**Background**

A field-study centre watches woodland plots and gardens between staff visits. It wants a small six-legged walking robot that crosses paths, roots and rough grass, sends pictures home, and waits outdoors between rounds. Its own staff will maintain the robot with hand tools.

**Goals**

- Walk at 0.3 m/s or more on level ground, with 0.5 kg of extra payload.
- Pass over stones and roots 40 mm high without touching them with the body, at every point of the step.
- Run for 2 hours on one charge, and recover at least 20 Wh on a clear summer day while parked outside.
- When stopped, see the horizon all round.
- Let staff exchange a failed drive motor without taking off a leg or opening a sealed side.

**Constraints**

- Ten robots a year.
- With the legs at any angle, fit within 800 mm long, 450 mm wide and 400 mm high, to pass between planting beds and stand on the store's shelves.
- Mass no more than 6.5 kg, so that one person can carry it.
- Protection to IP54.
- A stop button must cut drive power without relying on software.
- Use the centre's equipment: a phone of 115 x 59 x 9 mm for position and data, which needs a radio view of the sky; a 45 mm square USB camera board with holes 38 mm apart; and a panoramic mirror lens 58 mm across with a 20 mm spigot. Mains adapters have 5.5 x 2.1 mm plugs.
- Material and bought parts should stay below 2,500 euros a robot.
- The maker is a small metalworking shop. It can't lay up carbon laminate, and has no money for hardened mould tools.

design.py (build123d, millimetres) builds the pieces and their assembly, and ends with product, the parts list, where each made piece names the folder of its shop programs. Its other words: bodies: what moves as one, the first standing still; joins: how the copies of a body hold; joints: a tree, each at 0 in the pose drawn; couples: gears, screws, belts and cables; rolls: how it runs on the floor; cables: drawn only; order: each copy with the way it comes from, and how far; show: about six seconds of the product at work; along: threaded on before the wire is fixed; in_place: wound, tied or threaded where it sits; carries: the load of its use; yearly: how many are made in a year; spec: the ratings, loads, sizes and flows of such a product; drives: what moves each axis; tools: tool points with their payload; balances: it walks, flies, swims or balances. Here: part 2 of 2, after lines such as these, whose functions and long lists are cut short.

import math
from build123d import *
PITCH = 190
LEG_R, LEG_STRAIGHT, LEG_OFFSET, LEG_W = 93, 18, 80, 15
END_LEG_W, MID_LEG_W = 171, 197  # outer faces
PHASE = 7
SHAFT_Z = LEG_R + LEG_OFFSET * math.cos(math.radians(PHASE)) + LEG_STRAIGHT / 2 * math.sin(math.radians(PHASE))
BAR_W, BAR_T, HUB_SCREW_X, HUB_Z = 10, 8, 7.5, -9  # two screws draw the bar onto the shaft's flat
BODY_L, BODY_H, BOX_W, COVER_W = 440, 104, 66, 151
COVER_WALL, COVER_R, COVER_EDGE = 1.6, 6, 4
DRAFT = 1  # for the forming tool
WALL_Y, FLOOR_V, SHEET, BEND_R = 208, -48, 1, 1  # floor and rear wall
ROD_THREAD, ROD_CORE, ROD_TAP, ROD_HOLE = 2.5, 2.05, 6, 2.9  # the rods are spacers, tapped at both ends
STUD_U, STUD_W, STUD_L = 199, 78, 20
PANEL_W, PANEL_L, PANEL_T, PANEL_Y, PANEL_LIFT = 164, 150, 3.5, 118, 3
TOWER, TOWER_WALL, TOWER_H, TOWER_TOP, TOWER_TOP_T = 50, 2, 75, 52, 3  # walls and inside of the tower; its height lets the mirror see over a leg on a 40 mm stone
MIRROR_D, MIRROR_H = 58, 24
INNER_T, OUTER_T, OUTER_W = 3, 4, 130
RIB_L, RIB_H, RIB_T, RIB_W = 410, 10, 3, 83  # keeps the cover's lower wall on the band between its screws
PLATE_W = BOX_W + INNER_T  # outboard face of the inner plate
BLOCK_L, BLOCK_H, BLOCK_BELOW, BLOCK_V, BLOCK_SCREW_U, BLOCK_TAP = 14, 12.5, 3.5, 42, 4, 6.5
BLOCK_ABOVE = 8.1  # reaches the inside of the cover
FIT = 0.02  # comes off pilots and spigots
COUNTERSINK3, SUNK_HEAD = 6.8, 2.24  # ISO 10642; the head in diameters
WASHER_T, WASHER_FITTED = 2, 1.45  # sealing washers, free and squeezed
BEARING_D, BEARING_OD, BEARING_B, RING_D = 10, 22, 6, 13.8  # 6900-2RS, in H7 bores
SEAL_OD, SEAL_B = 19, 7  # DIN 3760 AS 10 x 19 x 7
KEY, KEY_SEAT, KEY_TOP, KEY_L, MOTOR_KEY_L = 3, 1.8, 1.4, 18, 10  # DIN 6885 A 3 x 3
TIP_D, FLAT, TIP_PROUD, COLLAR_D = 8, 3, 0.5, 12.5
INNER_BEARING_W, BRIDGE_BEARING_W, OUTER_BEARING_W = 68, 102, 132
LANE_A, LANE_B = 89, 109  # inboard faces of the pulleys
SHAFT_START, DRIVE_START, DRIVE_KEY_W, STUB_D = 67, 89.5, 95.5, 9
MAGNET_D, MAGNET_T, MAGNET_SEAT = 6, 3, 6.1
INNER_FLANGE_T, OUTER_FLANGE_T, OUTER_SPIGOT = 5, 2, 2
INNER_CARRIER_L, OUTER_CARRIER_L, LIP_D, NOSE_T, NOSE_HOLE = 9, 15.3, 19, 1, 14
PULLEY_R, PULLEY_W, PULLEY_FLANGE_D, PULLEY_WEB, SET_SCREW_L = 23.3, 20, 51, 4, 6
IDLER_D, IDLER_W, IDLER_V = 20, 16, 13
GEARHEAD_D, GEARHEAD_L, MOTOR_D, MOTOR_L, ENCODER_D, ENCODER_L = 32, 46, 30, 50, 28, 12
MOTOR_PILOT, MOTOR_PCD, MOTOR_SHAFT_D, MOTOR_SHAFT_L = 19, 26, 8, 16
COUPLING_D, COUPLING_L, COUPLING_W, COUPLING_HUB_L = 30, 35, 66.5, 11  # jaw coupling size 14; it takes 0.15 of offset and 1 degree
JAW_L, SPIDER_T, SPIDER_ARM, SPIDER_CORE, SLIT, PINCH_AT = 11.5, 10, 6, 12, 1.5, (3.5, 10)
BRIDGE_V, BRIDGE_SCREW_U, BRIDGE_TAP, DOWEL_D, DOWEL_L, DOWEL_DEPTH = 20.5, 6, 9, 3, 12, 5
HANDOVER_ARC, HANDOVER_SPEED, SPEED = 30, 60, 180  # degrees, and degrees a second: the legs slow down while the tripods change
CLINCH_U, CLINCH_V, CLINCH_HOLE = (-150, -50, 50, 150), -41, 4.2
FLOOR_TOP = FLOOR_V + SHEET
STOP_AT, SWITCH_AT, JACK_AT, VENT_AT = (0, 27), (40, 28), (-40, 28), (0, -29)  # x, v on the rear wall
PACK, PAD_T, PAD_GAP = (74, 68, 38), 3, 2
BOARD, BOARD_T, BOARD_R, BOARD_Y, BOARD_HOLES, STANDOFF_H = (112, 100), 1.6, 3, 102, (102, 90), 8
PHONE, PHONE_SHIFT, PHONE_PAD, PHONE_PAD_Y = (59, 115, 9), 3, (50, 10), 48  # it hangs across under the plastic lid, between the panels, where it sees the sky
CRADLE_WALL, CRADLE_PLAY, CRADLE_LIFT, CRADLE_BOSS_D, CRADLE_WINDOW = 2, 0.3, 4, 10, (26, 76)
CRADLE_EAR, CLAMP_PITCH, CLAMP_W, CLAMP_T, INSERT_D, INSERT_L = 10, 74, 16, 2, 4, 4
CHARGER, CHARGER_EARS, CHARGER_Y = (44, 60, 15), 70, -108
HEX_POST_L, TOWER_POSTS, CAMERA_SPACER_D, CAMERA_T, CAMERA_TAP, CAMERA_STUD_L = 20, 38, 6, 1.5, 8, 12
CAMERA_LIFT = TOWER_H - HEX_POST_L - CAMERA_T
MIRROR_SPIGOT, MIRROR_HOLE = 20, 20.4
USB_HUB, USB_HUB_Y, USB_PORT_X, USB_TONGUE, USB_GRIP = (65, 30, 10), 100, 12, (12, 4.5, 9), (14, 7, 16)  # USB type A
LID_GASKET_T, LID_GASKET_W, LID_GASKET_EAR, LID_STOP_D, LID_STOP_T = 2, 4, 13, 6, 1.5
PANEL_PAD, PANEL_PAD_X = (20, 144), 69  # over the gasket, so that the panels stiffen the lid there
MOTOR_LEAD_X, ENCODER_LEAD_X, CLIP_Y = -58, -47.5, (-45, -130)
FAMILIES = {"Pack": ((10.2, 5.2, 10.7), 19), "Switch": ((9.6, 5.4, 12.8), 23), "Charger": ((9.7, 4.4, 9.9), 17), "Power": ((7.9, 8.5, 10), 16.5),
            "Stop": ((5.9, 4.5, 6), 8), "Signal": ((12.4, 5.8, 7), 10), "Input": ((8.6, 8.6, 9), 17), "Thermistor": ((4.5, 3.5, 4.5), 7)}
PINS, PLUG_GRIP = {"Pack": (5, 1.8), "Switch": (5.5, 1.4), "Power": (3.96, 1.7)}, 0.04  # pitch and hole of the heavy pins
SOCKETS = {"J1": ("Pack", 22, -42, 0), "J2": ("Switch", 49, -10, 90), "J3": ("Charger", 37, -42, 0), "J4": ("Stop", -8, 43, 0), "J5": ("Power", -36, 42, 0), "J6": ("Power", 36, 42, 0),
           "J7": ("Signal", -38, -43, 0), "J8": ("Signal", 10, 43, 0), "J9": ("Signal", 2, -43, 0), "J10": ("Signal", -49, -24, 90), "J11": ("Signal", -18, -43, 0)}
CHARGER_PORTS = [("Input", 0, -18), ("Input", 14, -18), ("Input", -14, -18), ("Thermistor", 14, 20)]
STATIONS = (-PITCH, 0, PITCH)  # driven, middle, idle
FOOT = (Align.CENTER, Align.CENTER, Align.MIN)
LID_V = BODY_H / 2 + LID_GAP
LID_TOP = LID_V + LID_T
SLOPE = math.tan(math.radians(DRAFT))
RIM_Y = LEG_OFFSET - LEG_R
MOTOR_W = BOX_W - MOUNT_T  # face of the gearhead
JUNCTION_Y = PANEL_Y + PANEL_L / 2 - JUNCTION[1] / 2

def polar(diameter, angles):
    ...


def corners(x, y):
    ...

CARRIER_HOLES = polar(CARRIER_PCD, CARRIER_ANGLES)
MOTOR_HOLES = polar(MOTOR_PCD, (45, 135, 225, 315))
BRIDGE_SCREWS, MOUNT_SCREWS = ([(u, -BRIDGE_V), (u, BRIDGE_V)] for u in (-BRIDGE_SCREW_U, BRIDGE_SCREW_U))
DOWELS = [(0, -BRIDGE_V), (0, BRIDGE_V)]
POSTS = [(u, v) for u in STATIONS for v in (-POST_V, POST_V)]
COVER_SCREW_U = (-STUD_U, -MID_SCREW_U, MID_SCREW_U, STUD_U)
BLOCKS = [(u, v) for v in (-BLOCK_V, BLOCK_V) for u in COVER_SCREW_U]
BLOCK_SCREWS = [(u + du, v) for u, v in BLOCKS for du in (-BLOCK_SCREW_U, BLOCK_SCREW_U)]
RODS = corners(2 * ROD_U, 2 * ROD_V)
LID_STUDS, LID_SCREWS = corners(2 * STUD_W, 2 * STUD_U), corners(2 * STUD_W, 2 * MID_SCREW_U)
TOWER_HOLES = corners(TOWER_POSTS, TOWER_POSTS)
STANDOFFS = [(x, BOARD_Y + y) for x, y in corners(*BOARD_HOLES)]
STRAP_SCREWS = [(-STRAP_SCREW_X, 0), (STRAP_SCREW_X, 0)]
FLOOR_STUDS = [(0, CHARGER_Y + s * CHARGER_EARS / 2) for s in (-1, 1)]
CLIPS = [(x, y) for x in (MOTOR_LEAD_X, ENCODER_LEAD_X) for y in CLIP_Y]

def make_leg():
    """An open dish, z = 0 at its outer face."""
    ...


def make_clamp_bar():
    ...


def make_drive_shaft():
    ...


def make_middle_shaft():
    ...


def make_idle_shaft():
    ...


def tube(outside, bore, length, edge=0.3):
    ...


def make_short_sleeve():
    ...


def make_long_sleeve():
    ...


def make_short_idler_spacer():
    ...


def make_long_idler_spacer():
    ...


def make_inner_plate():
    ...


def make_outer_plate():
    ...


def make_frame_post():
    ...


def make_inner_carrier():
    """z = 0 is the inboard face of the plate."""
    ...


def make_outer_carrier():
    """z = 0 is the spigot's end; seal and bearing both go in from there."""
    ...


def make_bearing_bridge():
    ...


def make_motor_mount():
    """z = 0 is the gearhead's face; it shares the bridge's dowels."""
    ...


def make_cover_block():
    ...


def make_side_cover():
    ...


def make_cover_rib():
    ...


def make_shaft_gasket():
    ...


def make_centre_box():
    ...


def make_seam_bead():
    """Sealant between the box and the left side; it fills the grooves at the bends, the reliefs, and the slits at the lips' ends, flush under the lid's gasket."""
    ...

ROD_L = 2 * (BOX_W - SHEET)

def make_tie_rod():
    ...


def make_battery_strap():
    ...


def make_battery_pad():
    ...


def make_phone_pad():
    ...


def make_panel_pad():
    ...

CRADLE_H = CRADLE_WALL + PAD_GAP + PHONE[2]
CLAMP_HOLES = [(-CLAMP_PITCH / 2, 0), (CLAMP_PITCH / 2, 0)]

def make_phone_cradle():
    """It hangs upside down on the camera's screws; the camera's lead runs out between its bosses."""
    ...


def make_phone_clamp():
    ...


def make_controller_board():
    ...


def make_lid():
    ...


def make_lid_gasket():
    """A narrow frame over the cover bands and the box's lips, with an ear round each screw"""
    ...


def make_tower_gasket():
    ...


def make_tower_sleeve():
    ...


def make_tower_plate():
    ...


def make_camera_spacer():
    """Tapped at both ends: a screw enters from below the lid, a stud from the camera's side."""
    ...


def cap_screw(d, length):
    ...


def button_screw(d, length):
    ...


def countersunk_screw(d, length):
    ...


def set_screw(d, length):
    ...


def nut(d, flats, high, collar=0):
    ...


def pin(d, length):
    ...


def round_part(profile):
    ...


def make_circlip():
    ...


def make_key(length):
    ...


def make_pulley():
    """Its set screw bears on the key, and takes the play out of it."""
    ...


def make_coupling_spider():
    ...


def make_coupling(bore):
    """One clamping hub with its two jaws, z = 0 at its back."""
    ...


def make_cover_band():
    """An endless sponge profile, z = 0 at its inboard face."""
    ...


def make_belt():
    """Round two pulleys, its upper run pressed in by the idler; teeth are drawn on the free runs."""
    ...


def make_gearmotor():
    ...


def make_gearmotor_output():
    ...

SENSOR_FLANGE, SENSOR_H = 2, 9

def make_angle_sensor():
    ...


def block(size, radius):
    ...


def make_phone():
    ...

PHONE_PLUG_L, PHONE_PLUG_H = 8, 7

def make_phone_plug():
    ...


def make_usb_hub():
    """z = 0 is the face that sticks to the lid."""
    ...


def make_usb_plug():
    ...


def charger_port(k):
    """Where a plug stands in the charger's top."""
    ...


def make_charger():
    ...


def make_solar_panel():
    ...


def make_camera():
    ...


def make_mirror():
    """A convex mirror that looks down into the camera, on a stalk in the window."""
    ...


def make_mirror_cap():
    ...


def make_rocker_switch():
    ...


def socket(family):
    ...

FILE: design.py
def plug(family, grip=PLUG_GRIP):
    (width, depth, _), high = FAMILIES[family]
    with BuildPart() as part:
        with Locations((0, 0, 2)):
            Box(width - 1.6 + grip, depth - 1.6, high - 2, align=FOOT)
            with Locations((0, 1 - depth / 2, 0)):  # key
                Box(2, 2, high - 2, align=FOOT)
    return part.part


def make_cable_clip():
    with BuildPart() as clip:
        Box(10, 12, 1, align=FOOT)
        Box(8, 5, 7, align=FOOT)
        with Locations((0, 0, 1)):
            Box(5.6, 5, 5, align=FOOT, mode=Mode.SUBTRACT)
            Box(2.5, 5, 7, align=FOOT, mode=Mode.SUBTRACT)
    return clip.part


# ---------------------------------------------------------------- places
BODY = Pos(0, 0, SHAFT_Z)
SIDES = [BODY * Location(Plane((0, 0, 0), x_dir=(0, s, 0), z_dir=(s, 0, 0))) for s in (1, -1)]  # left, right
REAR = BODY * Location(Plane((0, WALL_Y, 0), x_dir=(-1, 0, 0), z_dir=(0, 1, 0)))
FLIP = Rot(180, 0, 0)
LEGS = ["left front", "left middle", "left rear", "right rear", "right middle", "right front"]
ANGLES = [-PHASE, 180 - PHASE, -PHASE, 180 + PHASE, PHASE, 180 + PHASE]
AXES = [side * Pos(u, 0, 0) for side in SIDES for u in STATIONS]
SPUN = [axis * Rot(0, 0, angle + 180) for axis, angle in zip(AXES, ANGLES)]  # flats and keys face the foot
FACES = [axis * Rot(0, 0, angle) * Pos(0, 0, w) for axis, angle, w in zip(AXES, ANGLES, (END_LEG_W, MID_LEG_W, END_LEG_W) * 2)]
MOTOR_HUBS = [spun * Pos(0, 0, COUPLING_W) for spun in SPUN[0::3]]
SHAFT_HUBS = [hub * Pos(0, 0, COUPLING_L) * Rot(0, 180, 0) for hub in MOTOR_HUBS]
INNER_W = (BRIDGE_BEARING_W, INNER_BEARING_W, INNER_BEARING_W) * 2
LANES = [(0, LANE_B), (1, LANE_B), (1, LANE_A), (2, LANE_A), (3, LANE_B), (4, LANE_B), (4, LANE_A), (5, LANE_A)]  # shaft and lane of each pulley
BELTS = [side * Pos(u, 0, lane + PULLEY_W / 2) for side in SIDES for u, lane in ((-PITCH / 2, LANE_B), (PITCH / 2, LANE_A))]
IDLERS = [belt * Pos(0, IDLER_V, -IDLER_W / 2) for belt in BELTS]
CARRIED = [AXES[k] for k in (1, 2, 4, 5)]  # shafts with an inner carrier
OUTER_FACE = OUTER_W + OUTER_T
BOARD_V = FLOOR_V + STANDOFF_H
CRADLE = BODY * Pos(-PHONE_SHIFT, 0, LID_V - CRADLE_LIFT) * Rot(0, 0, 90) * FLIP
PHONE_Z = CRADLE_WALL + PAD_GAP
USB_PORT_Y, USB_PORT_V = USB_HUB_Y - USB_HUB[1] / 2, LID_V - USB_HUB[2] / 2
TOWER_V = LID_TOP + TOWER_H + TOWER_TOP_T


def on_sides(places, w):
    return [side * Pos(u, v, w) for side in SIDES for u, v in places]


def on_body(places, v):
    return [BODY * Pos(x, y, v) for x, y in places]


def on_rear(place, out=0.0):
    return REAR * Pos(-place[0], place[1], out)


def references(family):
    return [reference for reference, (own, *_) in SOCKETS.items() if own == family]


def on_board(family):
    return [BODY * Pos(x, BOARD_Y + y, BOARD_V + BOARD_T) * Rot(0, 0, turn) for own, x, y, turn in SOCKETS.values() if own == family]


def on_charger(family):
    return [BODY * Pos(0, CHARGER_Y, FLOOR_TOP) * charger_port(k) for k, (own, _, _) in enumerate(CHARGER_PORTS) if own == family]


if __name__ == "__main__":
    leg, bar, key, pulley = make_leg(), make_clamp_bar(), make_key(KEY_L), make_pulley()
    outer_ring, inner_ring = tube(BEARING_OD, RING_D + 0.1, BEARING_B), tube(RING_D, BEARING_D, BEARING_B, 0)
    seal = round_part([(SEAL_OD / 2, 0), (SEAL_OD / 2, SEAL_B), (6, SEAL_B), (BEARING_D / 2, 3), (BEARING_D / 2, 2), (6.5, 0.8), (7, 5.5), (8.3, 5.5), (8.3, 0)])
    m3x6, m3x8, m3x10, sunk_m3x10 = cap_screw(3, 6), cap_screw(3, 8), cap_screw(3, 10), countersunk_screw(3, 10)
    flush = (COUNTERSINK3 - 3 * SUNK_HEAD) / 2  # how far a countersunk head sinks
    button_m3x8, button_m3x10, button_m4x8 = button_screw(3, 8), button_screw(3, 10), button_screw(4, 8)
    m3_nut, m5_nut, sealing_washer = nut(3, 5.5, 2.4, 1.6), nut(5, 8, 4.7, 1.5), tube(7, 2.8, WASHER_T, 0)
    hex_post, cover_block, frame_post = nut(3, 5.5, HEX_POST_L), make_cover_block(), make_frame_post()
    clinch_nut = round_part([(1.5, -0.9), (2.1, -0.9), (2.1, 0), (3.15, 0), (3.15, 1.5), (1.5, 1.5)])
    mirror_mount = round_part([(8.5, -TOWER_TOP_T), (MIRROR_SPIGOT / 2, -TOWER_TOP_T), (MIRROR_SPIGOT / 2, 0), (17, 0), (17, 2.5), (12, 4), (11, 8), (9.5, 8), (9.5, 6), (8.5, 6)])
    socket_cap = round_part([(1.2, -4), (2.8 + FIT, -4), (2.8 + FIT, 2), (5.5, 2), (5.5, 3.5), (0, 3.5), (0, 2), (1.2, 2)])
    stop_button = round_part([(0, -28), (8, -28), (8, 0), (10, 0), (10, 6), (6, 6), (6, 10), (12, 10), (12, 15), (8, 18), (0, 19)])
    jack = round_part([(0, -13), (3.25, -13), (3.25, -8), (4, -8), (4, 0), (5, 0), (5, 2), (2.8, 2), (2.8, -7), (1, -7), (1, 0), (0, 0)])
    vent = round_part([(3, -7), (6, -7), (6, 0), (8.5, 0), (8.5, 4), (7, 6), (0, 6), (0, 3), (3, 3)])
    cover_seats = [side * Pos(u, (STUD_W - BOX_W) * SLOPE - BODY_H / 2, STUD_W) * Rot(90, 0, 0) for side in SIDES for u in COVER_SCREW_U]
    leg_seats = [face * Pos(s * HUB_SCREW_X, RIM_Y, HUB_Z) * Rot(90, 0, 0) for face in FACES for s in (-1, 1)]
    strap_seats = [place * FLIP for place in on_body(STRAP_SCREWS, FLOOR_V)]

    def each(places, part):
        return [place * part for place in places]

    assembly = Compound(children=[
        BODY * make_centre_box(),  # Centre box-1
        *each(on_sides([(0, 0)], BOX_W), make_inner_plate()),  # Inner plate
        *each(on_sides([(0, 0)], OUTER_W), make_outer_plate()),  # Outer plate
        *each(on_sides([(0, 0)], BOX_W), make_side_cover()),  # Side cover
        *each(on_sides([(0, (RIB_W - BOX_W) * SLOPE + COVER_WALL - BODY_H / 2)], RIB_W), Rot(-DRAFT, 0, 0) * make_cover_rib()),  # Cover rib
        *each(on_sides([(0, 0)], BOX_W), make_cover_band()),  # Cover band
        *each(on_sides(POSTS, PLATE_W), frame_post),  # Frame post
        *each(on_sides(POSTS, BOX_W), FLIP * button_m4x8),  # Post screw
        *each(on_sides(POSTS, OUTER_FACE), button_m4x8),  # Post screw
        *[side * Pos(u, v, PLATE_W) * Rot(0, 0, 180 * (v < 0)) * cover_block for side in SIDES for u, v in BLOCKS],  # Cover block
        *each(on_sides(BLOCK_SCREWS, BOX_W + flush), FLIP * countersunk_screw(3, 8)),  # Block screw
        *each(cover_seats + strap_seats + on_body(LID_STUDS + LID_SCREWS, LID_TOP) + on_body(TOWER_HOLES, TOWER_V), Pos(0, 0, WASHER_FITTED - WASHER_T + 0.15) * sealing_washer),  # Sealing washer
        *each(cover_seats, Pos(0, 0, WASHER_FITTED) * button_m3x8),  # Cover screw
        *each([axis * Pos(0, 0, BOX_W) for axis in CARRIED], make_inner_carrier()),  # Inner carrier
        *[AXES[k] * Pos(u, v, BOX_W) * FLIP * m3x8 for k in (2, 5) for u, v in CARRIER_HOLES],  # Inner carrier screw
        *each(on_sides([(0, 0)], BOX_W), make_angle_sensor()),  # Angle sensor
        *each(on_sides(CARRIER_HOLES, BOX_W - SENSOR_FLANGE), FLIP * m3x10),  # Sensor screw
        *each([axis * Pos(0, 0, OUTER_BEARING_W) for axis in AXES], make_outer_carrier()),  # Outer carrier
        *[axis * Pos(u, v, OUTER_FACE + OUTER_FLANGE_T) * m3x6 for axis in AXES for u, v in CARRIER_HOLES],  # Outer carrier screw
        *[axis * Pos(0, 0, OUTER_BEARING_W + OUTER_CARRIER_L - NOSE_T - SEAL_B) * seal for axis in AXES],  # Shaft seal
        *each([axis * Pos(0, 0, OUTER_BEARING_W + OUTER_CARRIER_L) for axis in AXES], make_shaft_gasket()),  # Shaft gasket
        *[axis * Pos(0, 0, w) * outer_ring for axis, w in zip(AXES, INNER_W)],  # Bearing outer ring
        *[axis * Pos(0, 0, OUTER_BEARING_W) * outer_ring for axis in AXES],  # Bearing outer ring
        *[spun * Pos(0, 0, w) * inner_ring for spun, w in zip(SPUN, INNER_W)],  # Bearing inner ring
        *[spun * Pos(0, 0, OUTER_BEARING_W) * inner_ring for spun in SPUN],  # Bearing inner ring
        *each([spun * Pos(0, 0, OUTER_BEARING_W + BEARING_B) for spun in SPUN], make_circlip()),  # Circlip
        *each(SPUN[0::3], make_drive_shaft()),  # Drive shaft
        *each(SPUN[1::3], make_middle_shaft()),  # Middle shaft
        *each(SPUN[2::3], make_idle_shaft()),  # Idle shaft
        *each([spun * Pos(0, 0, SHAFT_START) for spun in SPUN[1::3]], pin(MAGNET_D, MAGNET_T)),  # Magnet
        *[SPUN[k] * Pos(0, 0, lane) * pulley for k, lane in LANES],  # Pulley
        *[SPUN[k] * Pos(0, KEY_SEAT - BEARING_D / 2, lane + PULLEY_W / 2) * key for k, lane in LANES],  # Pulley key
        *each([SPUN[k] * Pos(0, KEY_SEAT - KEY - BEARING_D / 2 - SET_SCREW_L, lane + PULLEY_W / 2) for k, lane in LANES], Rot(90, 0, 0) * set_screw(4, SET_SCREW_L)),  # Pulley set screw
        *each([SPUN[k] * Pos(0, 0, LANE_B + PULLEY_W) for k in (0, 1, 3, 4)], make_short_sleeve()),  # Short sleeve
        *each([spun * Pos(0, 0, LANE_A + PULLEY_W) for spun in SPUN[2::3]], make_long_sleeve()),  # Long sleeve
        *each(BELTS, make_belt()),  # Belt
        *each(IDLERS, tube(IDLER_D, 11.1, IDLER_W)),  # Idler roller
        *each(IDLERS, tube(11, 5, IDLER_W, 0)),  # Idler core
        *each([idler * Pos(0, 0, IDLER_W) for idler in IDLERS[0::2]], make_short_idler_spacer()),  # Short idler spacer
        *each([idler * Pos(0, 0, IDLER_W) for idler in IDLERS[1::2]], make_long_idler_spacer()),  # Long idler spacer
        *each(on_sides([(-PITCH / 2, IDLER_V), (PITCH / 2, IDLER_V)], OUTER_FACE), tube(10, 5.3, 1, 0)),  # Idler washer
        *each(on_sides([(-PITCH / 2, IDLER_V)], OUTER_FACE + 1), cap_screw(5, 35)),  # Short idler bolt
        *each(on_sides([(PITCH / 2, IDLER_V)], OUTER_FACE + 1), cap_screw(5, 55)),  # Long idler bolt
        *each(IDLERS, FLIP * m5_nut),  # Idler nut
        *each(on_sides([(-PITCH, 0)], MOTOR_W), make_gearmotor()),  # Gearmotor
        *each([spun * Pos(0, 0, MOTOR_W) for spun in SPUN[0::3]], make_gearmotor_output()),  # Gearmotor output
        *each(on_sides([(-PITCH, 0)], MOTOR_W), make_motor_mount()),  # Motor mount
        *[axis * Pos(u, v, BOX_W - flush) * sunk_m3x10 for axis in AXES[0::3] for u, v in MOTOR_HOLES],  # Motor screw
        *each([axis * Pos(u, v, MOTOR_W) for axis in AXES[0::3] for u, v in MOUNT_SCREWS], FLIP * cap_screw(3, 14)),  # Mount screw
        *each(MOTOR_HUBS, make_coupling(MOTOR_SHAFT_D)),  # Coupling
        *each(SHAFT_HUBS, make_coupling(STUB_D)),  # Coupling hub
        *each(MOTOR_HUBS, Pos(0, 0, COUPLING_L / 2) * make_coupling_spider()),  # Coupling spider
        *each(MOTOR_HUBS + SHAFT_HUBS, Pos(*PINCH_AT, COUPLING_HUB_L / 2) * Rot(0, 90, 0) * cap_screw(4, 12)),  # Coupling screw
        *each([spun * Pos(0, KEY_SEAT - STUB_D / 2, DRIVE_KEY_W) for spun in SPUN[0::3]], make_key(MOTOR_KEY_L)),  # Coupling key
        *each(on_sides([(-PITCH, 0)], PLATE_W), make_bearing_bridge()),  # Bearing bridge
        *[axis * Pos(u, v, BOX_W + flush) * FLIP * sunk_m3x10 for axis in AXES[0::3] for u, v in BRIDGE_SCREWS],  # Bridge screw
        *each([axis * Pos(u, v, PLATE_W + DOWEL_DEPTH - DOWEL_L) for axis in AXES[0::3] for u, v in DOWELS], pin(DOWEL_D, DOWEL_L)),  # Dowel
        *each(FACES, leg),  # Leg
        *each(FACES, Pos(0, FLAT, HUB_Z) * Rot(-90, 0, 0) * bar),  # Clamp bar
        *each(leg_seats, cap_screw(4, 25)),  # Leg screw
        *each(on_sides([(u, CLINCH_V) for u in CLINCH_U], BOX_W - SHEET), FLIP * clinch_nut),  # Clinch nut
        *each(on_sides([(u, CLINCH_V) for u in CLINCH_U], PLATE_W), m3x6),  # Box screw
        *each([BODY * Pos(0, y, v) * Rot(0, 90, 0) for y, v in RODS], make_tie_rod()),  # Tie rod
        *each(on_sides(RODS, PLATE_W), cap_screw(ROD_THREAD, 8)),  # Rod screw
        *each([BODY * Rot(0, 0, turn) for turn in (0, 180)], make_seam_bead()),  # Seam bead
        *each(on_body(FLOOR_STUDS, FLOOR_V), pin(3, 10)),  # Floor stud
        *each(on_body(STANDOFFS, FLOOR_V), tube(CLINCH_HOLE, 3, STANDOFF_H, 0)),  # Standoff
        BODY * Pos(0, BOARD_Y, BOARD_V) * make_controller_board(),  # Controller board-1
        *each(on_body(STANDOFFS, BOARD_V + BOARD_T), m3x6),  # Board screw
        *each(on_board("Pack"), socket("Pack")),  # Pack socket
        *each(on_board("Pack"), plug("Pack")),  # Pack plug
        *each(on_board("Switch"), socket("Switch")),  # Switch socket
        *each(on_board("Switch"), plug("Switch")),  # Switch plug
        *each(on_board("Charger"), socket("Charger")),  # Charger socket
        *each(on_board("Charger"), plug("Charger")),  # Charger plug
        *each(on_board("Power"), socket("Power")),  # Power socket
        *each(on_board("Power"), plug("Power")),  # Power plug
        *each(on_board("Stop"), socket("Stop")),  # Stop socket
        *each(on_board("Stop"), plug("Stop")),  # Stop plug
        *each(on_board("Signal"), socket("Signal")),  # Signal socket
        *each(on_board("Signal"), plug("Signal")),  # Signal plug
        *each(on_charger("Input"), plug("Input")),  # Input plug
        *each(on_charger("Thermistor"), plug("Thermistor")),  # Thermistor plug
        BODY * Pos(0, 0, FLOOR_TOP) * make_battery_pad(),  # Battery pad-1
        BODY * Pos(0, 0, FLOOR_TOP + PAD_GAP) * block(PACK, 4),  # Battery-1
        BODY * Pos(0, 0, FLOOR_TOP) * make_battery_strap(),  # Battery strap-1
        *each(strap_seats, Pos(0, 0, WASHER_FITTED) * button_m3x10),  # Strap screw
        *each(on_body(STRAP_SCREWS, FLOOR_TOP + SHEET) + on_body(FLOOR_STUDS, FLOOR_TOP + 2), m3_nut),  # Floor nut
        BODY * Pos(0, CHARGER_Y, FLOOR_TOP) * make_charger(),  # Charger-1
        BODY * Pos(0, USB_HUB_Y, LID_V) * make_usb_hub(),  # USB hub-1
        *each(on_body([(s * USB_PORT_X, USB_PORT_Y) for s in (-1, 1)], USB_PORT_V), Rot(90, 0, 0) * make_usb_plug()),  # USB plug
        CRADLE * make_phone_cradle(),  # Phone cradle-1
        *each([CRADLE * Pos(x, y, CRADLE_H) for x, y in CLAMP_HOLES], round_part([(1.5, 0), (2, 0), (2, -INSERT_L), (1.5, -INSERT_L)])),  # Insert
        *each([CRADLE * Pos(0, s * PHONE_PAD_Y, CRADLE_WALL) for s in (-1, 1)], make_phone_pad()),  # Phone pad
        CRADLE * Pos(0, 0, PHONE_Z) * make_phone(),  # Phone-1
        CRADLE * Pos(0, PHONE[1] / 2, PHONE_Z + PHONE[2] / 2) * make_phone_plug(),  # Phone plug-1
        CRADLE * Pos(0, 0, CRADLE_H) * make_phone_clamp(),  # Phone clamp-1
        *[CRADLE * Pos(x, y, CRADLE_H + CLAMP_T) * m3x6 for x, y in CLAMP_HOLES],  # Clamp screw
        *each(on_body(CLIPS, FLOOR_TOP), make_cable_clip()),  # Cable clip
        on_rear(STOP_AT) * stop_button,  # Stop button-1
        on_rear(STOP_AT, -SHEET) * FLIP * nut(16, 19, 3),  # Stop button nut-1
        on_rear(SWITCH_AT) * make_rocker_switch(),  # Main switch-1
        on_rear(JACK_AT) * jack,  # Charge socket-1
        on_rear(JACK_AT, -SHEET) * FLIP * nut(8, 11, 2),  # Charge socket nut-1
        on_rear(JACK_AT) * socket_cap,  # Socket cap-1
        on_rear(VENT_AT) * vent,  # Vent-1
        on_rear(VENT_AT, -SHEET) * FLIP * nut(12, 15, 3),  # Vent nut-1
        *each(on_body(LID_STUDS, BLOCK_V + STUD_L), set_screw(3, STUD_L)),  # Lid stud
        *each(on_body(LID_STUDS + LID_SCREWS, LID_V - LID_STOP_T), tube(LID_STOP_D, 3.2, LID_STOP_T, 0)),  # Lid stop
        BODY * Pos(0, 0, LID_V - LID_GASKET_T) * make_lid_gasket(),  # Lid gasket-1
        BODY * Pos(0, 0, LID_V) * make_lid(),  # Lid-1
        *each(on_body(LID_STUDS, LID_TOP + WASHER_FITTED), m3_nut),  # Lid nut
        *each(on_body(LID_SCREWS, LID_TOP + WASHER_FITTED), button_screw(3, 12)),  # Lid screw
        *each(on_body(corners(2 * PANEL_PAD_X, 2 * PANEL_Y), LID_TOP), make_panel_pad()),  # Panel pad
        *each([BODY * Rot(0, 0, turn) * Pos(0, -PANEL_Y, LID_TOP + PANEL_LIFT) for turn in (0, 180)], make_solar_panel()),  # Solar panel
        *each(on_body(TOWER_HOLES, LID_TOP), make_camera_spacer()),  # Camera spacer
        *each(on_body(TOWER_HOLES, LID_TOP + CAMERA_LIFT + (CAMERA_T + CAMERA_STUD_L) / 2), set_screw(3, CAMERA_STUD_L)),  # Camera stud
        BODY * Pos(0, 0, LID_TOP + CAMERA_LIFT) * make_camera(),  # Camera-1
        *each(on_body(TOWER_HOLES, LID_TOP + CAMERA_LIFT + CAMERA_T), hex_post),  # Hex post
        *each(on_body(TOWER_HOLES, LID_V - CRADLE_LIFT), FLIP * button_screw(3, 12)),  # Camera screw
        BODY * Pos(0, 0, LID_TOP) * make_tower_sleeve(),  # Tower sleeve-1
        BODY * Pos(0, 0, LID_TOP + TOWER_H - PAD_T) * make_tower_gasket(),  # Tower gasket-1
        BODY * Pos(0, 0, LID_TOP + TOWER_H) * make_tower_plate(),  # Tower plate-1
        *each(on_body(TOWER_HOLES, TOWER_V + WASHER_FITTED), button_m3x10),  # Tower screw
        BODY * Pos(0, 0, TOWER_V) * mirror_mount,  # Mirror mount-1
        BODY * Pos(0, 0, TOWER_V + 6) * tube(19 - 2 * FIT, 4 + 2 * FIT, 2, 0),  # Mirror window-1
        BODY * Pos(0, 0, TOWER_V) * make_mirror(),  # Mirror-1
        BODY * Pos(0, 0, TOWER_V + MIRROR_H - 3) * make_mirror_cap(),  # Mirror cap-1
    ])


# ---------------------------------------------------------------- product
UP, DOWN, FORE, AFT, LEFT, RIGHT = (0, 0, 1), (0, 0, -1), (0, -1, 0), (0, 1, 0), (1, 0, 0), (-1, 0, 0)
SHAFTS = ["Drive shaft-1", "Middle shaft-1", "Idle shaft-1", "Drive shaft-2", "Middle shaft-2", "Idle shaft-2"]
IDLER_NAMES = ["left front idler", "left rear idler", "right rear idler", "right front idler"]
BELTED = [(1, 0), (2, 1), (4, 3), (5, 4)]  # follower and driver of each belt


def named(piece, count, group=0):
    """The copies of a piece in the group-th lot of count."""
    return [f"{piece}-{group * count + k + 1}" for k in range(count)]


def made(name, material, finish, **more):
    return {name: {"folder": name.lower().replace(" ", "_"), "material": material, "finish": finish, **more}}


def thread(male, d, pitch, start, end):
    return {"male": male, "d": d, "pitch": pitch, "from": list(start), "to": list(end)}


def bought(name, what, finish=None, material=None, grams=None, **more):
    given = {"finish": finish, "material": material, "grams": grams}
    return {name: {"bought": what, **{k: v for k, v in given.items() if v}, **more}}


def way(place, direction):
    return tuple(round(c, 4) for c in (place * Pos(*direction)).position - place.position)


def put(copies, direction=None, travel=30):
    step = {"put": [copies] if isinstance(copies, str) else copies}
    return {**step, "from": direction, "travel": travel} if direction else step


def group(name, *steps):
    return {"group": name, "steps": list(steps)}


def bearing(k):
    return [f"Bearing outer ring-{k}", f"Bearing inner ring-{k}"]


def leg_body(k):
    side, station = divmod(k, 3)
    lanes = [n + 1 for n, (on, _) in enumerate(LANES) if on == k]
    sleeve = f"Long sleeve-{side + 1}" if station == 2 else f"Short sleeve-{2 * side + station + 1}"
    driven = [*[f"{piece}-{side + 1}" for piece in ("Gearmotor output", "Coupling", "Coupling hub", "Coupling spider", "Coupling key", "Coupling screw")], f"Coupling screw-{side + 3}"]
    own = [driven, [f"Magnet-{side + 1}"], []][station]
    return [SHAFTS[k], sleeve, *own, *[f"{piece}-{k + 1}" for piece in ("Leg", "Clamp bar", "Circlip", "Bearing inner ring")], f"Bearing inner ring-{k + 7}",
            *named("Leg screw", 2, k), *[f"{piece}-{n}" for n in lanes for piece in ("Pulley", "Pulley key", "Pulley set screw")]]


def belt_steps(k, out):
    """A belt goes on slack, together with its two flanged pulleys."""
    laid = {"put": [f"Belt-{k}"], "in_place": "wound"}  # it is endless, and the loose pulleys are hooked into it
    screws = [put(f"Pulley set screw-{n}", way(SPUN[LANES[n - 1][0]], (0, -1, 0)), 20) for n in (2 * k - 1, 2 * k)]
    return [group(f"belt {k}", put(named("Pulley", 2, k - 1)), *screws, laid), put(f"@belt {k}", out, 120)]


def idler_steps(k, inward):
    """An idler is bolted up loosely, and slid down its open slot onto the belt."""
    size, n = ("Long", "Short")[k % 2], (k + 1) // 2
    return [group(f"idler {k}", put(f"{size} idler bolt-{n}"), put(f"Idler washer-{k}", inward, 60), put(f"{size} idler spacer-{n}", inward, 60),
                  put([f"Idler core-{k}", f"Idler roller-{k}"], inward, 40), put(f"Idler nut-{k}", inward)), put(f"@idler {k}", UP, 30)]


def side_unit(side):
    """One side's frame and drive, built on its inner plate."""
    out, inward = (LEFT, RIGHT) if side == 0 else (RIGHT, LEFT)
    n, first = side + 1, 3 * side
    keyed = [way(SPUN[first + k], (0, -1, 0)) for k in range(3)]
    keys = named("Pulley key", 4, side)
    steps = [
        put(f"Inner plate-{n}"), {"put": [f"Cover band-{n}"], "in_place": "wound"},  # the band is stretched round the plate, into its groove
        put(named("Inner carrier", 2, side), out, 15),
        put(named("Inner carrier screw", 3, side), inward), put(f"Angle sensor-{n}", inward), put(named("Sensor screw", 3, side), inward),
        put(named("Cover block", 8, side), out), put(named("Block screw", 16, side), inward),
        put(named("Frame post", 6, side), out), put(named("Post screw", 6, side), inward),
        put(named("Dowel", 2, side), out),
        group(f"drive shaft {n}", put(SHAFTS[first]), put(bearing(first + 1), inward), put([f"Coupling key-{n}", keys[0]], keyed[0], 10), put(f"Bearing bridge-{n}", inward),
              put(f"Coupling hub-{n}", inward, 45), put(f"Coupling screw-{n + 2}", way(SHAFT_HUBS[side], (1, 0, 0)), 25)),
        put(f"@drive shaft {n}", out), put(named("Bridge screw", 2, side), inward),
        group(f"motor {n}", put([f"Gearmotor-{n}", f"Gearmotor output-{n}"]), put(f"Motor mount-{n}", out), put(named("Motor screw", 4, side), out),
              put(f"Coupling-{n}", out), put(f"Coupling screw-{n}", way(MOTOR_HUBS[side], (1, 0, 0)), 25), put(f"Coupling spider-{n}", out, 15)),
        put(f"@motor {n}", inward), put(named("Mount screw", 2, side), inward),
        group(f"middle shaft {n}", put(SHAFTS[first + 1]), put(bearing(first + 2), inward, 15), put(f"Magnet-{n}", inward, 10), put(keys[1:3], keyed[1], 10)), put(f"@middle shaft {n}", out, 20),
        group(f"idle shaft {n}", put(SHAFTS[first + 2]), put(bearing(first + 3), inward, 15), put(keys[3], keyed[2], 10)), put(f"@idle shaft {n}", out, 20),
        *belt_steps(2 * n, out), *belt_steps(2 * n - 1, out),
        put([*named("Short sleeve", 2, side), f"Long sleeve-{n}"], out, 80),
        put(f"Outer plate-{n}", out, 80), put(named("Post screw", 6, side + 2), out)]
    for k in range(first + 1, first + 4):
        steps += [put(bearing(k + 6), out, 75), put(f"Circlip-{k}", out, 70),
                  group(f"outer carrier {k}", put(f"Outer carrier-{k}"), put(f"Shaft seal-{k}", inward, 20), put(f"Shaft gasket-{k}", out, 10)), put(f"@outer carrier {k}", out, 75)]
    steps += [put(named("Outer carrier screw", 9, side), out), *idler_steps(2 * n - 1, inward), *idler_steps(2 * n, inward)]
    return [group(f"side {n}", *steps), put(f"@side {n}", out, 130), put(named("Box screw", 4, side), out, 15)]


def leg_steps(k):
    out, rim = (LEFT, RIGHT)[k // 3], way(FACES[k], (0, -1, 0))
    inward = tuple(-c for c in out)
    return [group(f"leg {k + 1}", put(f"Leg-{k + 1}"), put(f"Clamp bar-{k + 1}", inward, 20), put(named("Leg screw", 2, k), rim, 30)), put(f"@leg {k + 1}", out, 25)]


def lead(d, colour, *points):
    return {"d": d, "finish": f"{colour} plastic", "through": [["body", [x, y, SHAFT_Z + v], list(heading)] for x, y, v, heading in points]}


def pair(route, d=2.1):
    """A red and a black core side by side: 2.1 across for 1 mm2, 1.4 for 0.25 mm2."""
    return [lead(d, colour, *route(side)) for side, colour in ((1, "red"), (-1, "black"))]


def plugged(reference, heading=UP, side=0):
    family, x, y, turn = SOCKETS[reference]
    dx, dy = polar(4 * side, [turn])[0]
    return x + dx, BOARD_Y + y + dy, BOARD_V + BOARD_T + FAMILIES[family][1], heading


def at_charger(k):
    x, y, z = charger_port(k).position
    return x, CHARGER_Y + y, FLOOR_TOP + z + FAMILIES[CHARGER_PORTS[k][0]][1], DOWN


def walk(steps):
    """Both sides in step, half a turn to each change of tripods, and slowly through it."""
    changes = [PHASE + 90 + 180 * k for k in range(steps)]
    marks = [0, *[change + s * HANDOVER_ARC / 2 for change in changes for s in (-1, 1)], 180 * steps]
    return [{"move": {LEGS[0]: end, LEGS[3]: end, "roll": round(STRIDE * end / 360)}, "seconds": math.ceil(100 * (end - start) / (SPEED, HANDOVER_SPEED)[k % 2]) / 100, "steady": True}
            for k, (start, end) in enumerate(zip(marks, marks[1:]))]


STRIDE = round(2 * (math.pi * LEG_R + 2 * LEG_OFFSET + LEG_STRAIGHT))  # a turn, in which each tripod carries once
FOOTFALL = (MID_LEG_W - LEG_W / 2, 0, 0)
WASHERS = named("Sealing washer", 22)  # covers, strap, lid, tower
TAIL_X = GEARHEAD_L + MOTOR_L + ENCODER_L - MOTOR_W  # how far a motor's end reaches past the middle
ENCODER_X, BRUSH_X, CLIP_V, SENSOR_X = TAIL_X - ENCODER_L / 2, TAIL_X - ENCODER_L - 6, FLOOR_TOP + 3.5, BOX_W - SENSOR_H
PLUG_X, PLUG_V, USB_END_Y = (PHONE[1] + PHONE_PLUG_L) / 2 - PHONE_SHIFT, LID_V - CRADLE_LIFT - PHONE_Z - PHONE[2] / 2, USB_PORT_Y - USB_GRIP[2]
ON_BOARD = [(family, k + 1) for family in FAMILIES for k in range(len(references(family)))]
BOX_PLUGS = [f"{family} plug-{k}" for family, k in ON_BOARD[:-1]] + ["Input plug-3", "Thermistor plug-1"]
LID_PLUGS = ["Signal plug-5", "Input plug-1", "Input plug-2"]  # hub and panels
AL, SHEET_AL, STAINLESS = "aluminium 6061-T6", "aluminium 5052-H32", "stainless steel 303"  # the 303 is cold-drawn bar, 400 MPa, and leaves the magnets' field alone
GEARMOTOR = "DC gear motor 32 mm, 190:1, brushed 14.4 V 25 W 6000 rpm, with enclosed encoder; gearhead for 7 N m continuous, 10 N m peak"
JAW_HUB = "clamping hub of a backlash-free jaw coupling size 14, 30 x 35, with keyway 3, bore"
IDLER = "smooth belt idler 20 x 16, bore 5, on sealed ball bearings"
MIRROR = "panoramic mirror lens 58 mm, spigot 20"

product = {
    "name": "Six-legged outdoor monitoring robot with eccentric disc legs",
    "yearly": 10,
    "pieces": {
        **made("Leg", AL, "#26282c anodised"),
        **made("Clamp bar", AL, "aluminium", threads=[thread(False, 4, 0.7, (s * HUB_SCREW_X, 0, 0), (s * HUB_SCREW_X, 0, BAR_T)) for s in (-1, 1)]),
        **made("Drive shaft", STAINLESS, "stainless steel"),
        **made("Middle shaft", STAINLESS, "stainless steel"),
        **made("Idle shaft", STAINLESS, "stainless steel"),
        **made("Short sleeve", AL, "aluminium"),
        **made("Long sleeve", AL, "aluminium"),
        **made("Short idler spacer", AL, "aluminium"),
        **made("Long idler spacer", AL, "aluminium"),
        **made("Motor mount", AL, "aluminium"),
        **made("Inner plate", AL, "black anodised"),
        **made("Outer plate", AL, "aluminium"),
        **made("Frame post", AL, "aluminium"),
        **made("Inner carrier", AL, "aluminium"),
        **made("Outer carrier", AL, "aluminium"),
        **made("Bearing bridge", AL, "aluminium"),
        **made("Cover block", AL, "aluminium", threads=[thread(False, 3, 0.5, (0, -BLOCK_BELOW, STUD_W - PLATE_W), (0, BLOCK_ABOVE, STUD_W - PLATE_W))]),
        **made("Side cover", "ASA", "white plastic"),
        **made("Cover rib", "ABS", "white plastic"),
        **made("Shaft gasket", "foam", "black foam"),  # all gaskets are soft closed-cell EPDM, the panel pads acrylic foam tape
        **made("Centre box", SHEET_AL, "#1c1e24 anodised"),
        **made("Tie rod", AL, "aluminium", threads=[thread(False, ROD_THREAD, 0.45, (0, 0, s * ROD_L / 2), (0, 0, s * (ROD_L / 2 - ROD_TAP))) for s in (-1, 1)]),
        **made("Battery strap", SHEET_AL, "aluminium"),
        **made("Battery pad", "foam", "black foam"),
        **made("Phone pad", "foam", "black foam"),
        **made("Panel pad", "foam", "light grey foam"),
        **made("Phone cradle", "PA12", "white plastic"),

        **made("Phone clamp", SHEET_AL, "aluminium"),
        **made("Controller board", "FR4", "green plastic"),
        **made("Lid", "PC", "white plastic"),
        **made("Lid gasket", "foam", "light grey foam"),
        **made("Tower sleeve", "acrylic", "clear"),
        **made("Tower gasket", "foam", "light grey foam"),
        **made("Tower plate", AL, "aluminium"),
        **made("Camera spacer", AL, "aluminium", threads=[thread(False, 3, 0.5, (0, 0, start), (0, 0, end)) for start, end in ((0, CAMERA_TAP), (CAMERA_LIFT, CAMERA_LIFT - CAMERA_TAP))]),
        **bought("Gearmotor", GEARMOTOR, "steel", "steel", 295, threads=[thread(False, 3, 0.5, (x, y, 0), (x, y, -7)) for x, y in MOTOR_HOLES]),
        **bought("Gearmotor output", GEARMOTOR, "steel", "steel", 12),
        **{name: {"bought": f"{JAW_HUB} {bore}", "finish": "aluminium", "material": "aluminium", "threads": [thread(False, 4, 0.7, (-SLIT / 2, PINCH_AT[1], COUPLING_HUB_L / 2), (-11, PINCH_AT[1], COUPLING_HUB_L / 2))]}
           for name, bore in (("Coupling", MOTOR_SHAFT_D), ("Coupling hub", STUB_D))},
        **bought("Coupling spider", "spider of a jaw coupling size 14, 92 Shore A, 7.5 N m rated, 15 N m peak", "#e0b020 rubber", "TPU"),
        **bought("Pulley", "timing pulley HTD 30-5M-15, flanged, bore 10 H7, keyway 3 in line with a groove, tapped M4 over it", "aluminium", "aluminium",
                 threads=[thread(False, 4, 0.7, (0, -BEARING_D / 2 - KEY_TOP, PULLEY_W / 2), (0, -PULLEY_R, PULLEY_W / 2))]),
        **bought("Belt", "toothed belt HTD 535-5M-15", "black rubber", "rubber", 28),
        **bought("Cover band", "wedge sealing profile 3 x 3 with foot, closed-cell EPDM sponge, spliced to a ring", "black foam", "foam"),
        **bought("Idler roller", IDLER, "aluminium", "aluminium", 9),
        **bought("Idler core", IDLER, "steel", "steel", 6),
        **bought("Bearing outer ring", "BEARING 6900", grams=6.5),  # sealed, 2RS; balls and cage are counted with the rings
        **bought("Bearing inner ring", "BEARING 6900", grams=3.3),
        **bought("Shaft seal", "radial shaft seal DIN 3760 AS 10 x 19 x 7 NBR", "black rubber", "rubber NBR", 3),
        **bought("Circlip", "circlip DIN 471 10 x 1", "blackened steel", "spring steel", flexible=True),
        **bought("Pulley key", "parallel key DIN 6885 A 3 x 3 x 18", "steel", "steel"),
        **bought("Coupling key", "parallel key DIN 6885 A 3 x 3 x 10", "steel", "steel"),
        **bought("Magnet", "MAGNET 6x3"),  # magnetised across its diameter
        **bought("Angle sensor", "absolute magnetic angle sensor, potted, flange 39, 5 V, analogue output", "black plastic", "PA6-GF30", 12),
        **bought("Battery", "lithium-ion pack 4S2P 18650, 14.4 V 6 Ah 15 A, with protection board and thermistor", "#2050a0 plastic", "PVC", 410),
        **bought("Charger", "MPPT solar and mains-adapter charger for 4S lithium-ion, 6 to 24 V in, 16.8 V 2 A out, with thermistor input: it charges only from 0 to 45 C; potted", "black plastic", "ABS", 45),
        **bought("Phone", "smartphone, 5 V 1 A, with satellite receiver, motion sensors and mobile data", "black plastic", "PC", 130),
        **bought("Phone plug", "angled micro USB plug of the phone's lead", "black plastic", "PVC", 3),
        **bought("USB plug", "USB A plug of the camera's or the phone's lead", "black plastic", "PVC", 3),
        **bought("USB hub", "USB OTG hub 65 x 30 with serial bridge and charging input, 5 V, self-adhesive", "black plastic", "ABS", 15),
        **bought("Solar panel", "solar panel 164 x 150, 9 V 3.5 W, with junction box", "#141c34 plastic", "FR4", 95),
        **bought("Camera", "USB board camera 45 x 45 with M12 lens, 5 V 0.15 A", "black plastic", "FR4", 14),
        **bought("Mirror mount", MIRROR, "black plastic", "PC", 4),
        **bought("Mirror window", MIRROR, "clear", "PC", 1),
        **bought("Mirror", MIRROR, "chrome", "ABS", 8),
        **bought("Mirror cap", MIRROR, "#1c2230 plastic", "ABS", 8),
        **bought("Stop button", "emergency stop button 16 mm, latching, normally closed, 30 V 3 A, IP65", "red plastic", "PA6", 14, threads=[thread(True, 16, 1, (0, 0, 0), (0, 0, -10))]),
        **bought("Stop button nut", "panel nut M16 x 1", "black plastic", "PA6", threads=[thread(False, 16, 1, (0, 0, 0), (0, 0, 3))]),
        **bought("Main switch", "sealed rocker switch 19 x 13, 24 V 16 A, IP65", "black plastic", "PA6", 5),
        **bought("Charge socket", "JACK 5.5x2.1"),
        **bought("Charge socket nut", "panel nut M8 x 1", "nickel", "brass", threads=[thread(False, 8, 1, (0, 0, 0), (0, 0, 2))]),
        **bought("Socket cap", "sealing cap for a 5.5 mm socket", "black rubber", "rubber silicone"),
        **bought("Vent", "membrane vent M12 x 1.5, IP67", "black plastic", "PA6", threads=[thread(True, 12, 1.5, (0, 0, 0), (0, 0, -7))]),
        **bought("Vent nut", "lock nut M12 x 1.5", "black plastic", "PA6", threads=[thread(False, 12, 1.5, (0, 0, 0), (0, 0, 3))]),
        **{f"{family} {half}": {"bought": what, "finish": f"{colour} plastic", "material": "PA6"} for family, (colour, *halves) in {
            "Pack": ("yellow", "Amass XT30 plug, female, 15 A", "Amass XT30UPB header, male, 15 A"),
            "Switch": ("white", "Molex Mini-Fit Jr plug 5557, 2-way, 9 A", "Molex Mini-Fit Jr header 5566-02A, 9 A"),
            "Charger": ("black", "Molex Micro-Fit plug 43645, 2-way, 5 A", "Molex Micro-Fit header 43650-0215, 5 A"),
            "Power": ("white", "JST VH plug VHR-2N, keyed, 10 A", "JST VH header B2P-VH, 10 A"),
            "Stop": ("white", "JST PH plug PHR-2, keyed, 2 A", "JST PH header B2B-PH-K, 2 A"),
            "Signal": ("white", "JST XH plug XHP-4, keyed, 3 A", "JST XH header B4B-XH-A, 3 A"),
            "Input": ("white", "JST JWPF plug, 2-way, keyed, 3 A"),
            "Thermistor": ("white", "JST ZH plug ZHR-2, keyed, 1 A")}.items() for half, what in zip(("plug", "socket"), halves)},
        **bought("Sealing washer", "sealing washer for M3, 2.8 x 7 x 2, hard EPDM", "light grey rubber", "rubber EPDM"),
        **bought("Seam bead", "silicone sealant, neutral curing, 3 mm bead", "black rubber", "rubber silicone"),
        **bought("Lid stop", "spacer washer 3.2 x 6 x 1.5", "white plastic", "PA6"),
        **bought("Hex post", "hexagon spacer M3 x 20, 5.5 across flats, tapped through", "aluminium", "aluminium", threads=[thread(False, 3, 0.5, (0, 0, 0), (0, 0, HEX_POST_L))]),
        **bought("Cable clip", "self-adhesive cable clip 5 mm", "white plastic", "PA6"),
        # Screws go in with medium thread locker, which also seals the standoffs; those on sealing washers go in dry, as it would craze lid and covers.
        # The camera screws pass through the lid, so they too go in dry, and have a nylon patch; so do the camera studs above them.
        **{name: {"bought": size, "finish": "stainless steel"} for size, names in {
            "ISO4762 M3x6": ["Outer carrier screw", "Box screw", "Board screw", "Clamp screw"],
            "ISO4762 M2.5x8": ["Rod screw"], "ISO10642 M3x8": ["Block screw"], "ISO10642 M3x10": ["Motor screw", "Bridge screw"], "ISO4762 M3x8": ["Inner carrier screw"],
            "ISO4762 M3x10": ["Sensor screw"], "ISO4762 M3x14": ["Mount screw"], "ISO4762 M4x12": ["Coupling screw"],
            "ISO4762 M4x25": ["Leg screw"], "ISO4762 M5x35": ["Short idler bolt"], "ISO4762 M5x55": ["Long idler bolt"],
            "ISO7380 M3x8": ["Cover screw"], "ISO7380 M3x10": ["Tower screw", "Strap screw"], "ISO7380 M3x12": ["Lid screw", "Camera screw"], "ISO7380 M4x8": ["Post screw"],
            "ISO4026 M4x6": ["Pulley set screw"], "ISO2338 3x12": ["Dowel"], "ISO4026 M3x20": ["Lid stud"], "ISO4026 M3x12": ["Camera stud"],
            "ISO10511 M3": ["Floor nut", "Lid nut"], "ISO7040 M5": ["Idler nut"],
            "ISO7089 M5": ["Idler washer"],
            "CLINCH M3": ["Clinch nut"], "STUD M3x10": ["Floor stud"], "STANDOFF M3x8": ["Standoff"]}.items() for name in names},
        **bought("Insert", "INSERT M3x4"),
    },
    "bodies": {"body": ["Centre box-1"], **{f"{name} leg": leg_body(k) for k, name in enumerate(LEGS)}, **{name: [f"Idler roller-{k + 1}"] for k, name in enumerate(IDLER_NAMES)}},
    "joins": [
        *[join for k, on in enumerate(SHAFTS, 1) for join in (
            [f"Bearing inner ring-{k}", on, "press"],
            [f"Shaft seal-{k}", f"Outer carrier-{k}", "press"], [f"Shaft gasket-{k}", f"Outer carrier-{k}", "glue"], [f"Circlip-{k}", on, "snap"])],
        *[join for n in (1, 2) for join in (
            [f"Magnet-{n}", f"Middle shaft-{n}", "glue"], [f"Cover band-{n}", f"Inner plate-{n}", "glue"], [f"Cover rib-{n}", f"Side cover-{n}", "glue"], [f"Solar panel-{n}", "Lid-1", "glue"],
            [f"Insert-{n}", "Phone cradle-1", "press"],  # knurled, and melted in
            [f"Coupling-{n}", f"Gearmotor output-{n}", "clamp"], [f"Coupling hub-{n}", f"Drive shaft-{n}", "clamp"],
            [f"Phone pad-{n}", "Phone cradle-1", "glue"], [f"USB plug-{n}", "USB hub-1", "press"],
            *[[f"Seam bead-{n}", on, "glue"] for on in ("Centre box-1", f"Inner plate-{n}")],
            *[[dowel, f"Inner plate-{n}", "press"] for dowel in named("Dowel", 2, n - 1)],
            *[[strip, on, "glue"] for strip in named("Panel pad", 2, n - 1) for on in ("Lid-1", f"Solar panel-{n}")])],
        *[[copy, "Centre box-1", "press"] for copy in named("Clinch nut", 8) + named("Floor stud", 2) + named("Standoff", 4)],
        *[[copy, "Centre box-1", "glue"] for copy in named("Cable clip", 4) + ["Battery pad-1"]],
        *[join for family, k in ON_BOARD for join in ([f"{family} socket-{k}", "Controller board-1", "solder"], [f"{family} plug-{k}", f"{family} socket-{k}", "press"])],
        *[[copy, "Charger-1", "press"] for copy in named("Input plug", 3) + ["Thermistor plug-1"]],  # all plugs hold by their contacts and a latch
        ["USB hub-1", "Lid-1", "glue"], ["Socket cap-1", "Charge socket-1", "press"],
        ["Main switch-1", "Centre box-1", "snap"], ["Phone plug-1", "Phone-1", "press"],
        ["Charge socket-1", "Centre box-1", "glue"],  # bedded in sealant; button, switch and vent come with their own seals
        *[[copy, "Lid-1", "glue"] for copy in ["Lid gasket-1", "Tower sleeve-1", *named("Lid stop", 8)]], ["Tower gasket-1", "Tower plate-1", "glue"], ["Mirror mount-1", "Tower plate-1", "glue"],
        ["Mirror window-1", "Mirror mount-1", "glue"], ["Mirror-1", "Mirror window-1", "glue"], ["Mirror cap-1", "Mirror-1", "glue"]],  # the lens is bought as one
    "joints": [
        *[{"name": name, "type": "hinge", "on": "body", "moves": f"{name} leg", "at": tuple((axis * Pos(0, 0, OUTER_BEARING_W + BEARING_B / 2)).position), "axis": LEFT} for name, axis in zip(LEGS, AXES)],
        *[{"name": name, "type": "hinge", "on": "body", "moves": name, "at": tuple((place * Pos(0, 0, IDLER_W / 2)).position), "axis": LEFT} for name, place in zip(IDLER_NAMES, IDLERS)]],
    "couples": [
        *[{"follows": LEGS[a], "drive": LEGS[b], "between": [f"Pulley-{2 * k + 2}", f"Pulley-{2 * k + 1}"], "belt": f"Belt-{k + 1}"} for k, (a, b) in enumerate(BELTED)],
        # No belt is crossed: an idler runs on its back, and so turns the other way
        *[{"follows": IDLER_NAMES[k], "drive": LEGS[b], "between": [f"Idler roller-{k + 1}", f"Pulley-{2 * k + 1}"], "belt": f"Belt-{k + 1}", "crossed": True} for k, (_, b) in enumerate(BELTED)]],
    # 21 mN m/A x 190 x 0.6: 3 N m at 1.3 A, about 8 N m at the drivers' limit of 3.3 A; 6000 rpm / 190 is over 30 rpm.
    # Lifting the body with the payload asks 2.7 N m a side. A change of tripods, at 10 rpm and through the elastic coupling, adds a blow of about 3 N m.
    "drives": [{"joint": LEGS[3 * n], "by": [f"Gearmotor-{n + 1}", f"Gearmotor output-{n + 1}"], "rated": 3, "peak": 8, "speed": SPEED} for n in (0, 1)],
    "tools": [{"on": "Lid-1", "at": [0, 0, SHAFT_Z + LID_TOP], "payload_kg": 0.5}],
    "rolls": {"along": FORE, "wheels": []},
    "balances": True,
    "carries": [{"on": ["Lid-1"], "newtons": 5}],
    # Rails: pack 14.4 V (12 to 16.8), 7 A peak, on J1, through the 10 A fuse and the main switch (J2).
    #   Motor rail: behind the relay, 2 x 3.3 A peak, to the bridges U2 and U3. It is charged through 47 ohm before the relay closes;
    #     the controller measures it, and won't start if it stays up with the relay open.
    #   5 V, 2 A: converter U1, fed ahead of the relay, for controller, sensors, relay coil, phone and camera.
    #   Charging 16.8 V, 2 A: charger on J3, through the fuse; its inputs are the two panels (9 V 0.4 A each) and the charge socket.
    #     The pack's thermistor goes straight to the charger, which heeds it with the main switch off too.
    # Left motor: U2, J5. Right motor: U3, J6. Both brake by shorting. Motor encoders: J7 left, J8 right. Angle sensors: J9 left, J10 right.
    # Stop button: J4. It breaks the relay's coil, and also shuts the bridges' inputs through the gates of U4.
    # USB hub: J11 (5 V and serial). Phone and camera: the hub. The heading comes from the phone's gyro and satellite track.
    "cables": [
        *pair(lambda s: [(28 + 2 * s, PACK[1] / 2, -12, AFT), (25 + 2 * s, 50, -4, AFT), plugged("J1", DOWN, s)]),
        *pair(lambda s: [plugged("J2", UP, -s), (SWITCH_AT[0] + 3.5 * s, 150, SWITCH_AT[1], AFT), (SWITCH_AT[0] + 3.5 * s, WALL_Y - 17, SWITCH_AT[1], AFT)]),
        *pair(lambda s: [plugged("J3", UP, s), (47 + 1.2 * s, 36, -10, FORE), (47 + 1.2 * s, -74, -38, FORE), (CHARGER[0] / 2, CHARGER_Y - 2 * s, FLOOR_TOP + CHARGER[2] / 2, RIGHT)]),
        *pair(lambda s: [plugged("J5", UP, s), (-50 + 1.2 * s, 122, -8, FORE), (MOTOR_LEAD_X + 1.2 * s, 75, -12, FORE), (MOTOR_LEAD_X + 1.2 * s, 15, CLIP_V, FORE),
                         *[(MOTOR_LEAD_X + 1.2 * s, y, CLIP_V, FORE) for y in (CLIP_Y[0], CLIP_Y[1] - 6)], (2 * s - BRUSH_X, MOTOR_D / 2 - PITCH, 0, FORE)]),
        *pair(lambda s: [plugged("J6", UP, s), (BRUSH_X + 2 * s, PITCH - MOTOR_D / 2, 0, AFT)]),
        *pair(lambda s: [plugged("J4", UP, s / 2), (STOP_AT[0] + 3 * s, WALL_Y - 28, STOP_AT[1], AFT)], 1.4),
        lead(2, "white", (28, -PACK[1] / 2, -12, FORE), (22, -64, -8, FORE), at_charger(3)),
        lead(3, "grey", plugged("J7"), (ENCODER_LEAD_X + 2, 40, -15, FORE), *[(ENCODER_LEAD_X, y, CLIP_V, FORE) for y in (CLIP_Y[0] + 8, CLIP_Y[1] - 30)], (-ENCODER_X, -PITCH, -ENCODER_D / 2, UP)),
        lead(3, "grey", plugged("J8"), (22, 148, 8, (1, 0.5, 0.2)), (ENCODER_X, PITCH - ENCODER_D / 2, 0, AFT)),
        lead(3, "grey", plugged("J9"), (26, 32, 5, FORE), (SENSOR_X, 0, 3, LEFT)),
        lead(3, "grey", plugged("J10"), (-38, 40, 3, FORE), (-SENSOR_X, 0, 3, RIGHT)),
        lead(3, "black", (JACK_AT[0], WALL_Y - 13, JACK_AT[1], FORE), (JACK_AT[0], 40, 20, FORE), (-22, -100, 6, FORE), at_charger(2)),
        lead(3, "black", (USB_PORT_X, USB_END_Y, USB_PORT_V, FORE), (24, 56, 46, LEFT), (44, 52, 44, LEFT), (PLUG_X, 36, PLUG_V, FORE), (PLUG_X, 9, PLUG_V, FORE)),
        lead(3, "black", (-USB_PORT_X, USB_END_Y, USB_PORT_V, FORE), (-4, 44, LID_V - CRADLE_LIFT / 2, FORE), (0, 11, LID_V - CRADLE_LIFT / 2, FORE), (0, 0, LID_TOP + 7.5, UP), (0, 0, LID_TOP + CAMERA_LIFT - 4, UP)),
        # the three leads from the lid lie in loops, long enough to stand it beside the box
        lead(3, "black", (-20, USB_HUB_Y + USB_HUB[1] / 2, USB_PORT_V, AFT), (-20, 140, 30, DOWN), (0, 110, 14, FORE), (8, 0, 14, FORE), (-8, -22, 14, RIGHT), (-24, 0, 12, AFT), (-20, 40, 6, AFT), plugged("J11", DOWN)),
        lead(3, "black", (0, -JUNCTION_Y, LID_TOP, DOWN), (0, -165, 38, AFT), (-40, -80, 38, AFT), (-20, -56, 38, LEFT), (0, -80, 30, FORE), (0, -104, 16, FORE), at_charger(0)),
        lead(3, "black", (0, JUNCTION_Y, LID_TOP, DOWN), (6, 168, 42, FORE), (26, 110, 24, FORE), (34, 30, 22, FORE), (48, -140, 26, FORE), (32, -158, 30, RIGHT), (16, -140, 34, AFT), (16, -90, 34, AFT),
             (24, -72, 18, DOWN), (20, -100, 2, FORE), at_charger(1))],
    "order": [
        put("Centre box-1"), put(named("Clinch nut", 4), RIGHT, 10), put(named("Clinch nut", 4, 1), LEFT, 10), put(named("Floor stud", 2) + named("Standoff", 4), DOWN, 15),
        put(["Stop button-1", "Main switch-1", "Charge socket-1", "Vent-1"], AFT, 35), put(["Stop button nut-1", "Charge socket nut-1", "Vent nut-1"], FORE, 35), put("Socket cap-1", AFT, 10),
        put(named("Cable clip", 4) + ["Battery pad-1"], UP, 105),
        *side_unit(0), *side_unit(1),
        put(["Tie rod-1", "Tie rod-3"], FORE, 10), put(["Tie rod-2", "Tie rod-4"], AFT, 10), put(named("Rod screw", 4), LEFT, 15), put(named("Rod screw", 4, 1), RIGHT, 15),
        *[step for n, out in ((1, LEFT), (2, RIGHT)) for step in (group(f"cover {n}", put(f"Side cover-{n}"), put(f"Cover rib-{n}", tuple(-c for c in out), 25)), put(f"@cover {n}", out, 140))],
        put(WASHERS[:8], DOWN, 15), put(named("Cover screw", 8), DOWN, 15), put(named("Lid stud", 4), UP, 20),  # the studs come out through the lid, for a cover to come off
        {"put": named("Seam bead", 2), "in_place": "poured"},
        group("controller", put("Controller board-1"), put([f"{family} socket-{k}" for family, k in ON_BOARD], UP)),
        put("@controller", UP, 100), put(named("Board screw", 4), UP, 100),
        put("Battery-1", UP, 105), put("Battery strap-1", UP, 105), put("Charger-1", UP, 105), put(WASHERS[8:10], DOWN, 15), put(named("Strap screw", 2), DOWN, 15),
        put(named("Floor nut", 4), UP, 105), put(BOX_PLUGS, UP, 20),
        group("lid", put("Lid-1"), put("Lid gasket-1", DOWN, 10), put(named("Lid stop", 8), DOWN, 10),
              group("cradle", put("Phone cradle-1"), put(named("Insert", 2) + named("Phone pad", 2), DOWN)), put("@cradle", DOWN),
              put(named("Camera screw", 4), DOWN), put(named("Camera spacer", 4), UP), put(named("Camera stud", 4), UP), put("Camera-1", UP), put(named("Hex post", 4), UP),
              put("Tower sleeve-1", UP, 80), put("Tower gasket-1", UP), put("Tower plate-1", UP), put(WASHERS[18:], UP), put(named("Tower screw", 4), UP),
              put(["Mirror mount-1", "Mirror window-1", "Mirror-1", "Mirror cap-1"], UP),
              put(named("Panel pad", 4), UP), put(named("Solar panel", 2), UP),
              group("phone", put("Phone-1"), put("Phone plug-1", LEFT, 10)), put("@phone", DOWN), put("Phone clamp-1", DOWN), put(named("Clamp screw", 2), DOWN),
              put("USB hub-1", DOWN), put(named("USB plug", 2), FORE, 12)),
        put(LID_PLUGS, UP, 20), put("@lid", UP), put(WASHERS[10:18], UP), put(named("Lid nut", 4) + named("Lid screw", 4), UP),
        *[step for k in (0, 2, 3, 5, 1, 4) for step in leg_steps(k)]],
    "show": walk(4),
    "spec": {"grams": 5000, "volts": 14.4, "watts": 30, "run_hours": 2, "ip": 54,
             "loads": [*[{"joint": LEGS[3 * n], "newton_metres": 8} for n in (0, 1)],
                       {"on": "Leg-2", "newtons": 90, "way": UP, "at": FOOTFALL},  # three times its half of the weight
                       {"on": "Leg-2", "newtons": 25, "way": RIGHT, "at": FOOTFALL}]},  # skidding in a turn
}
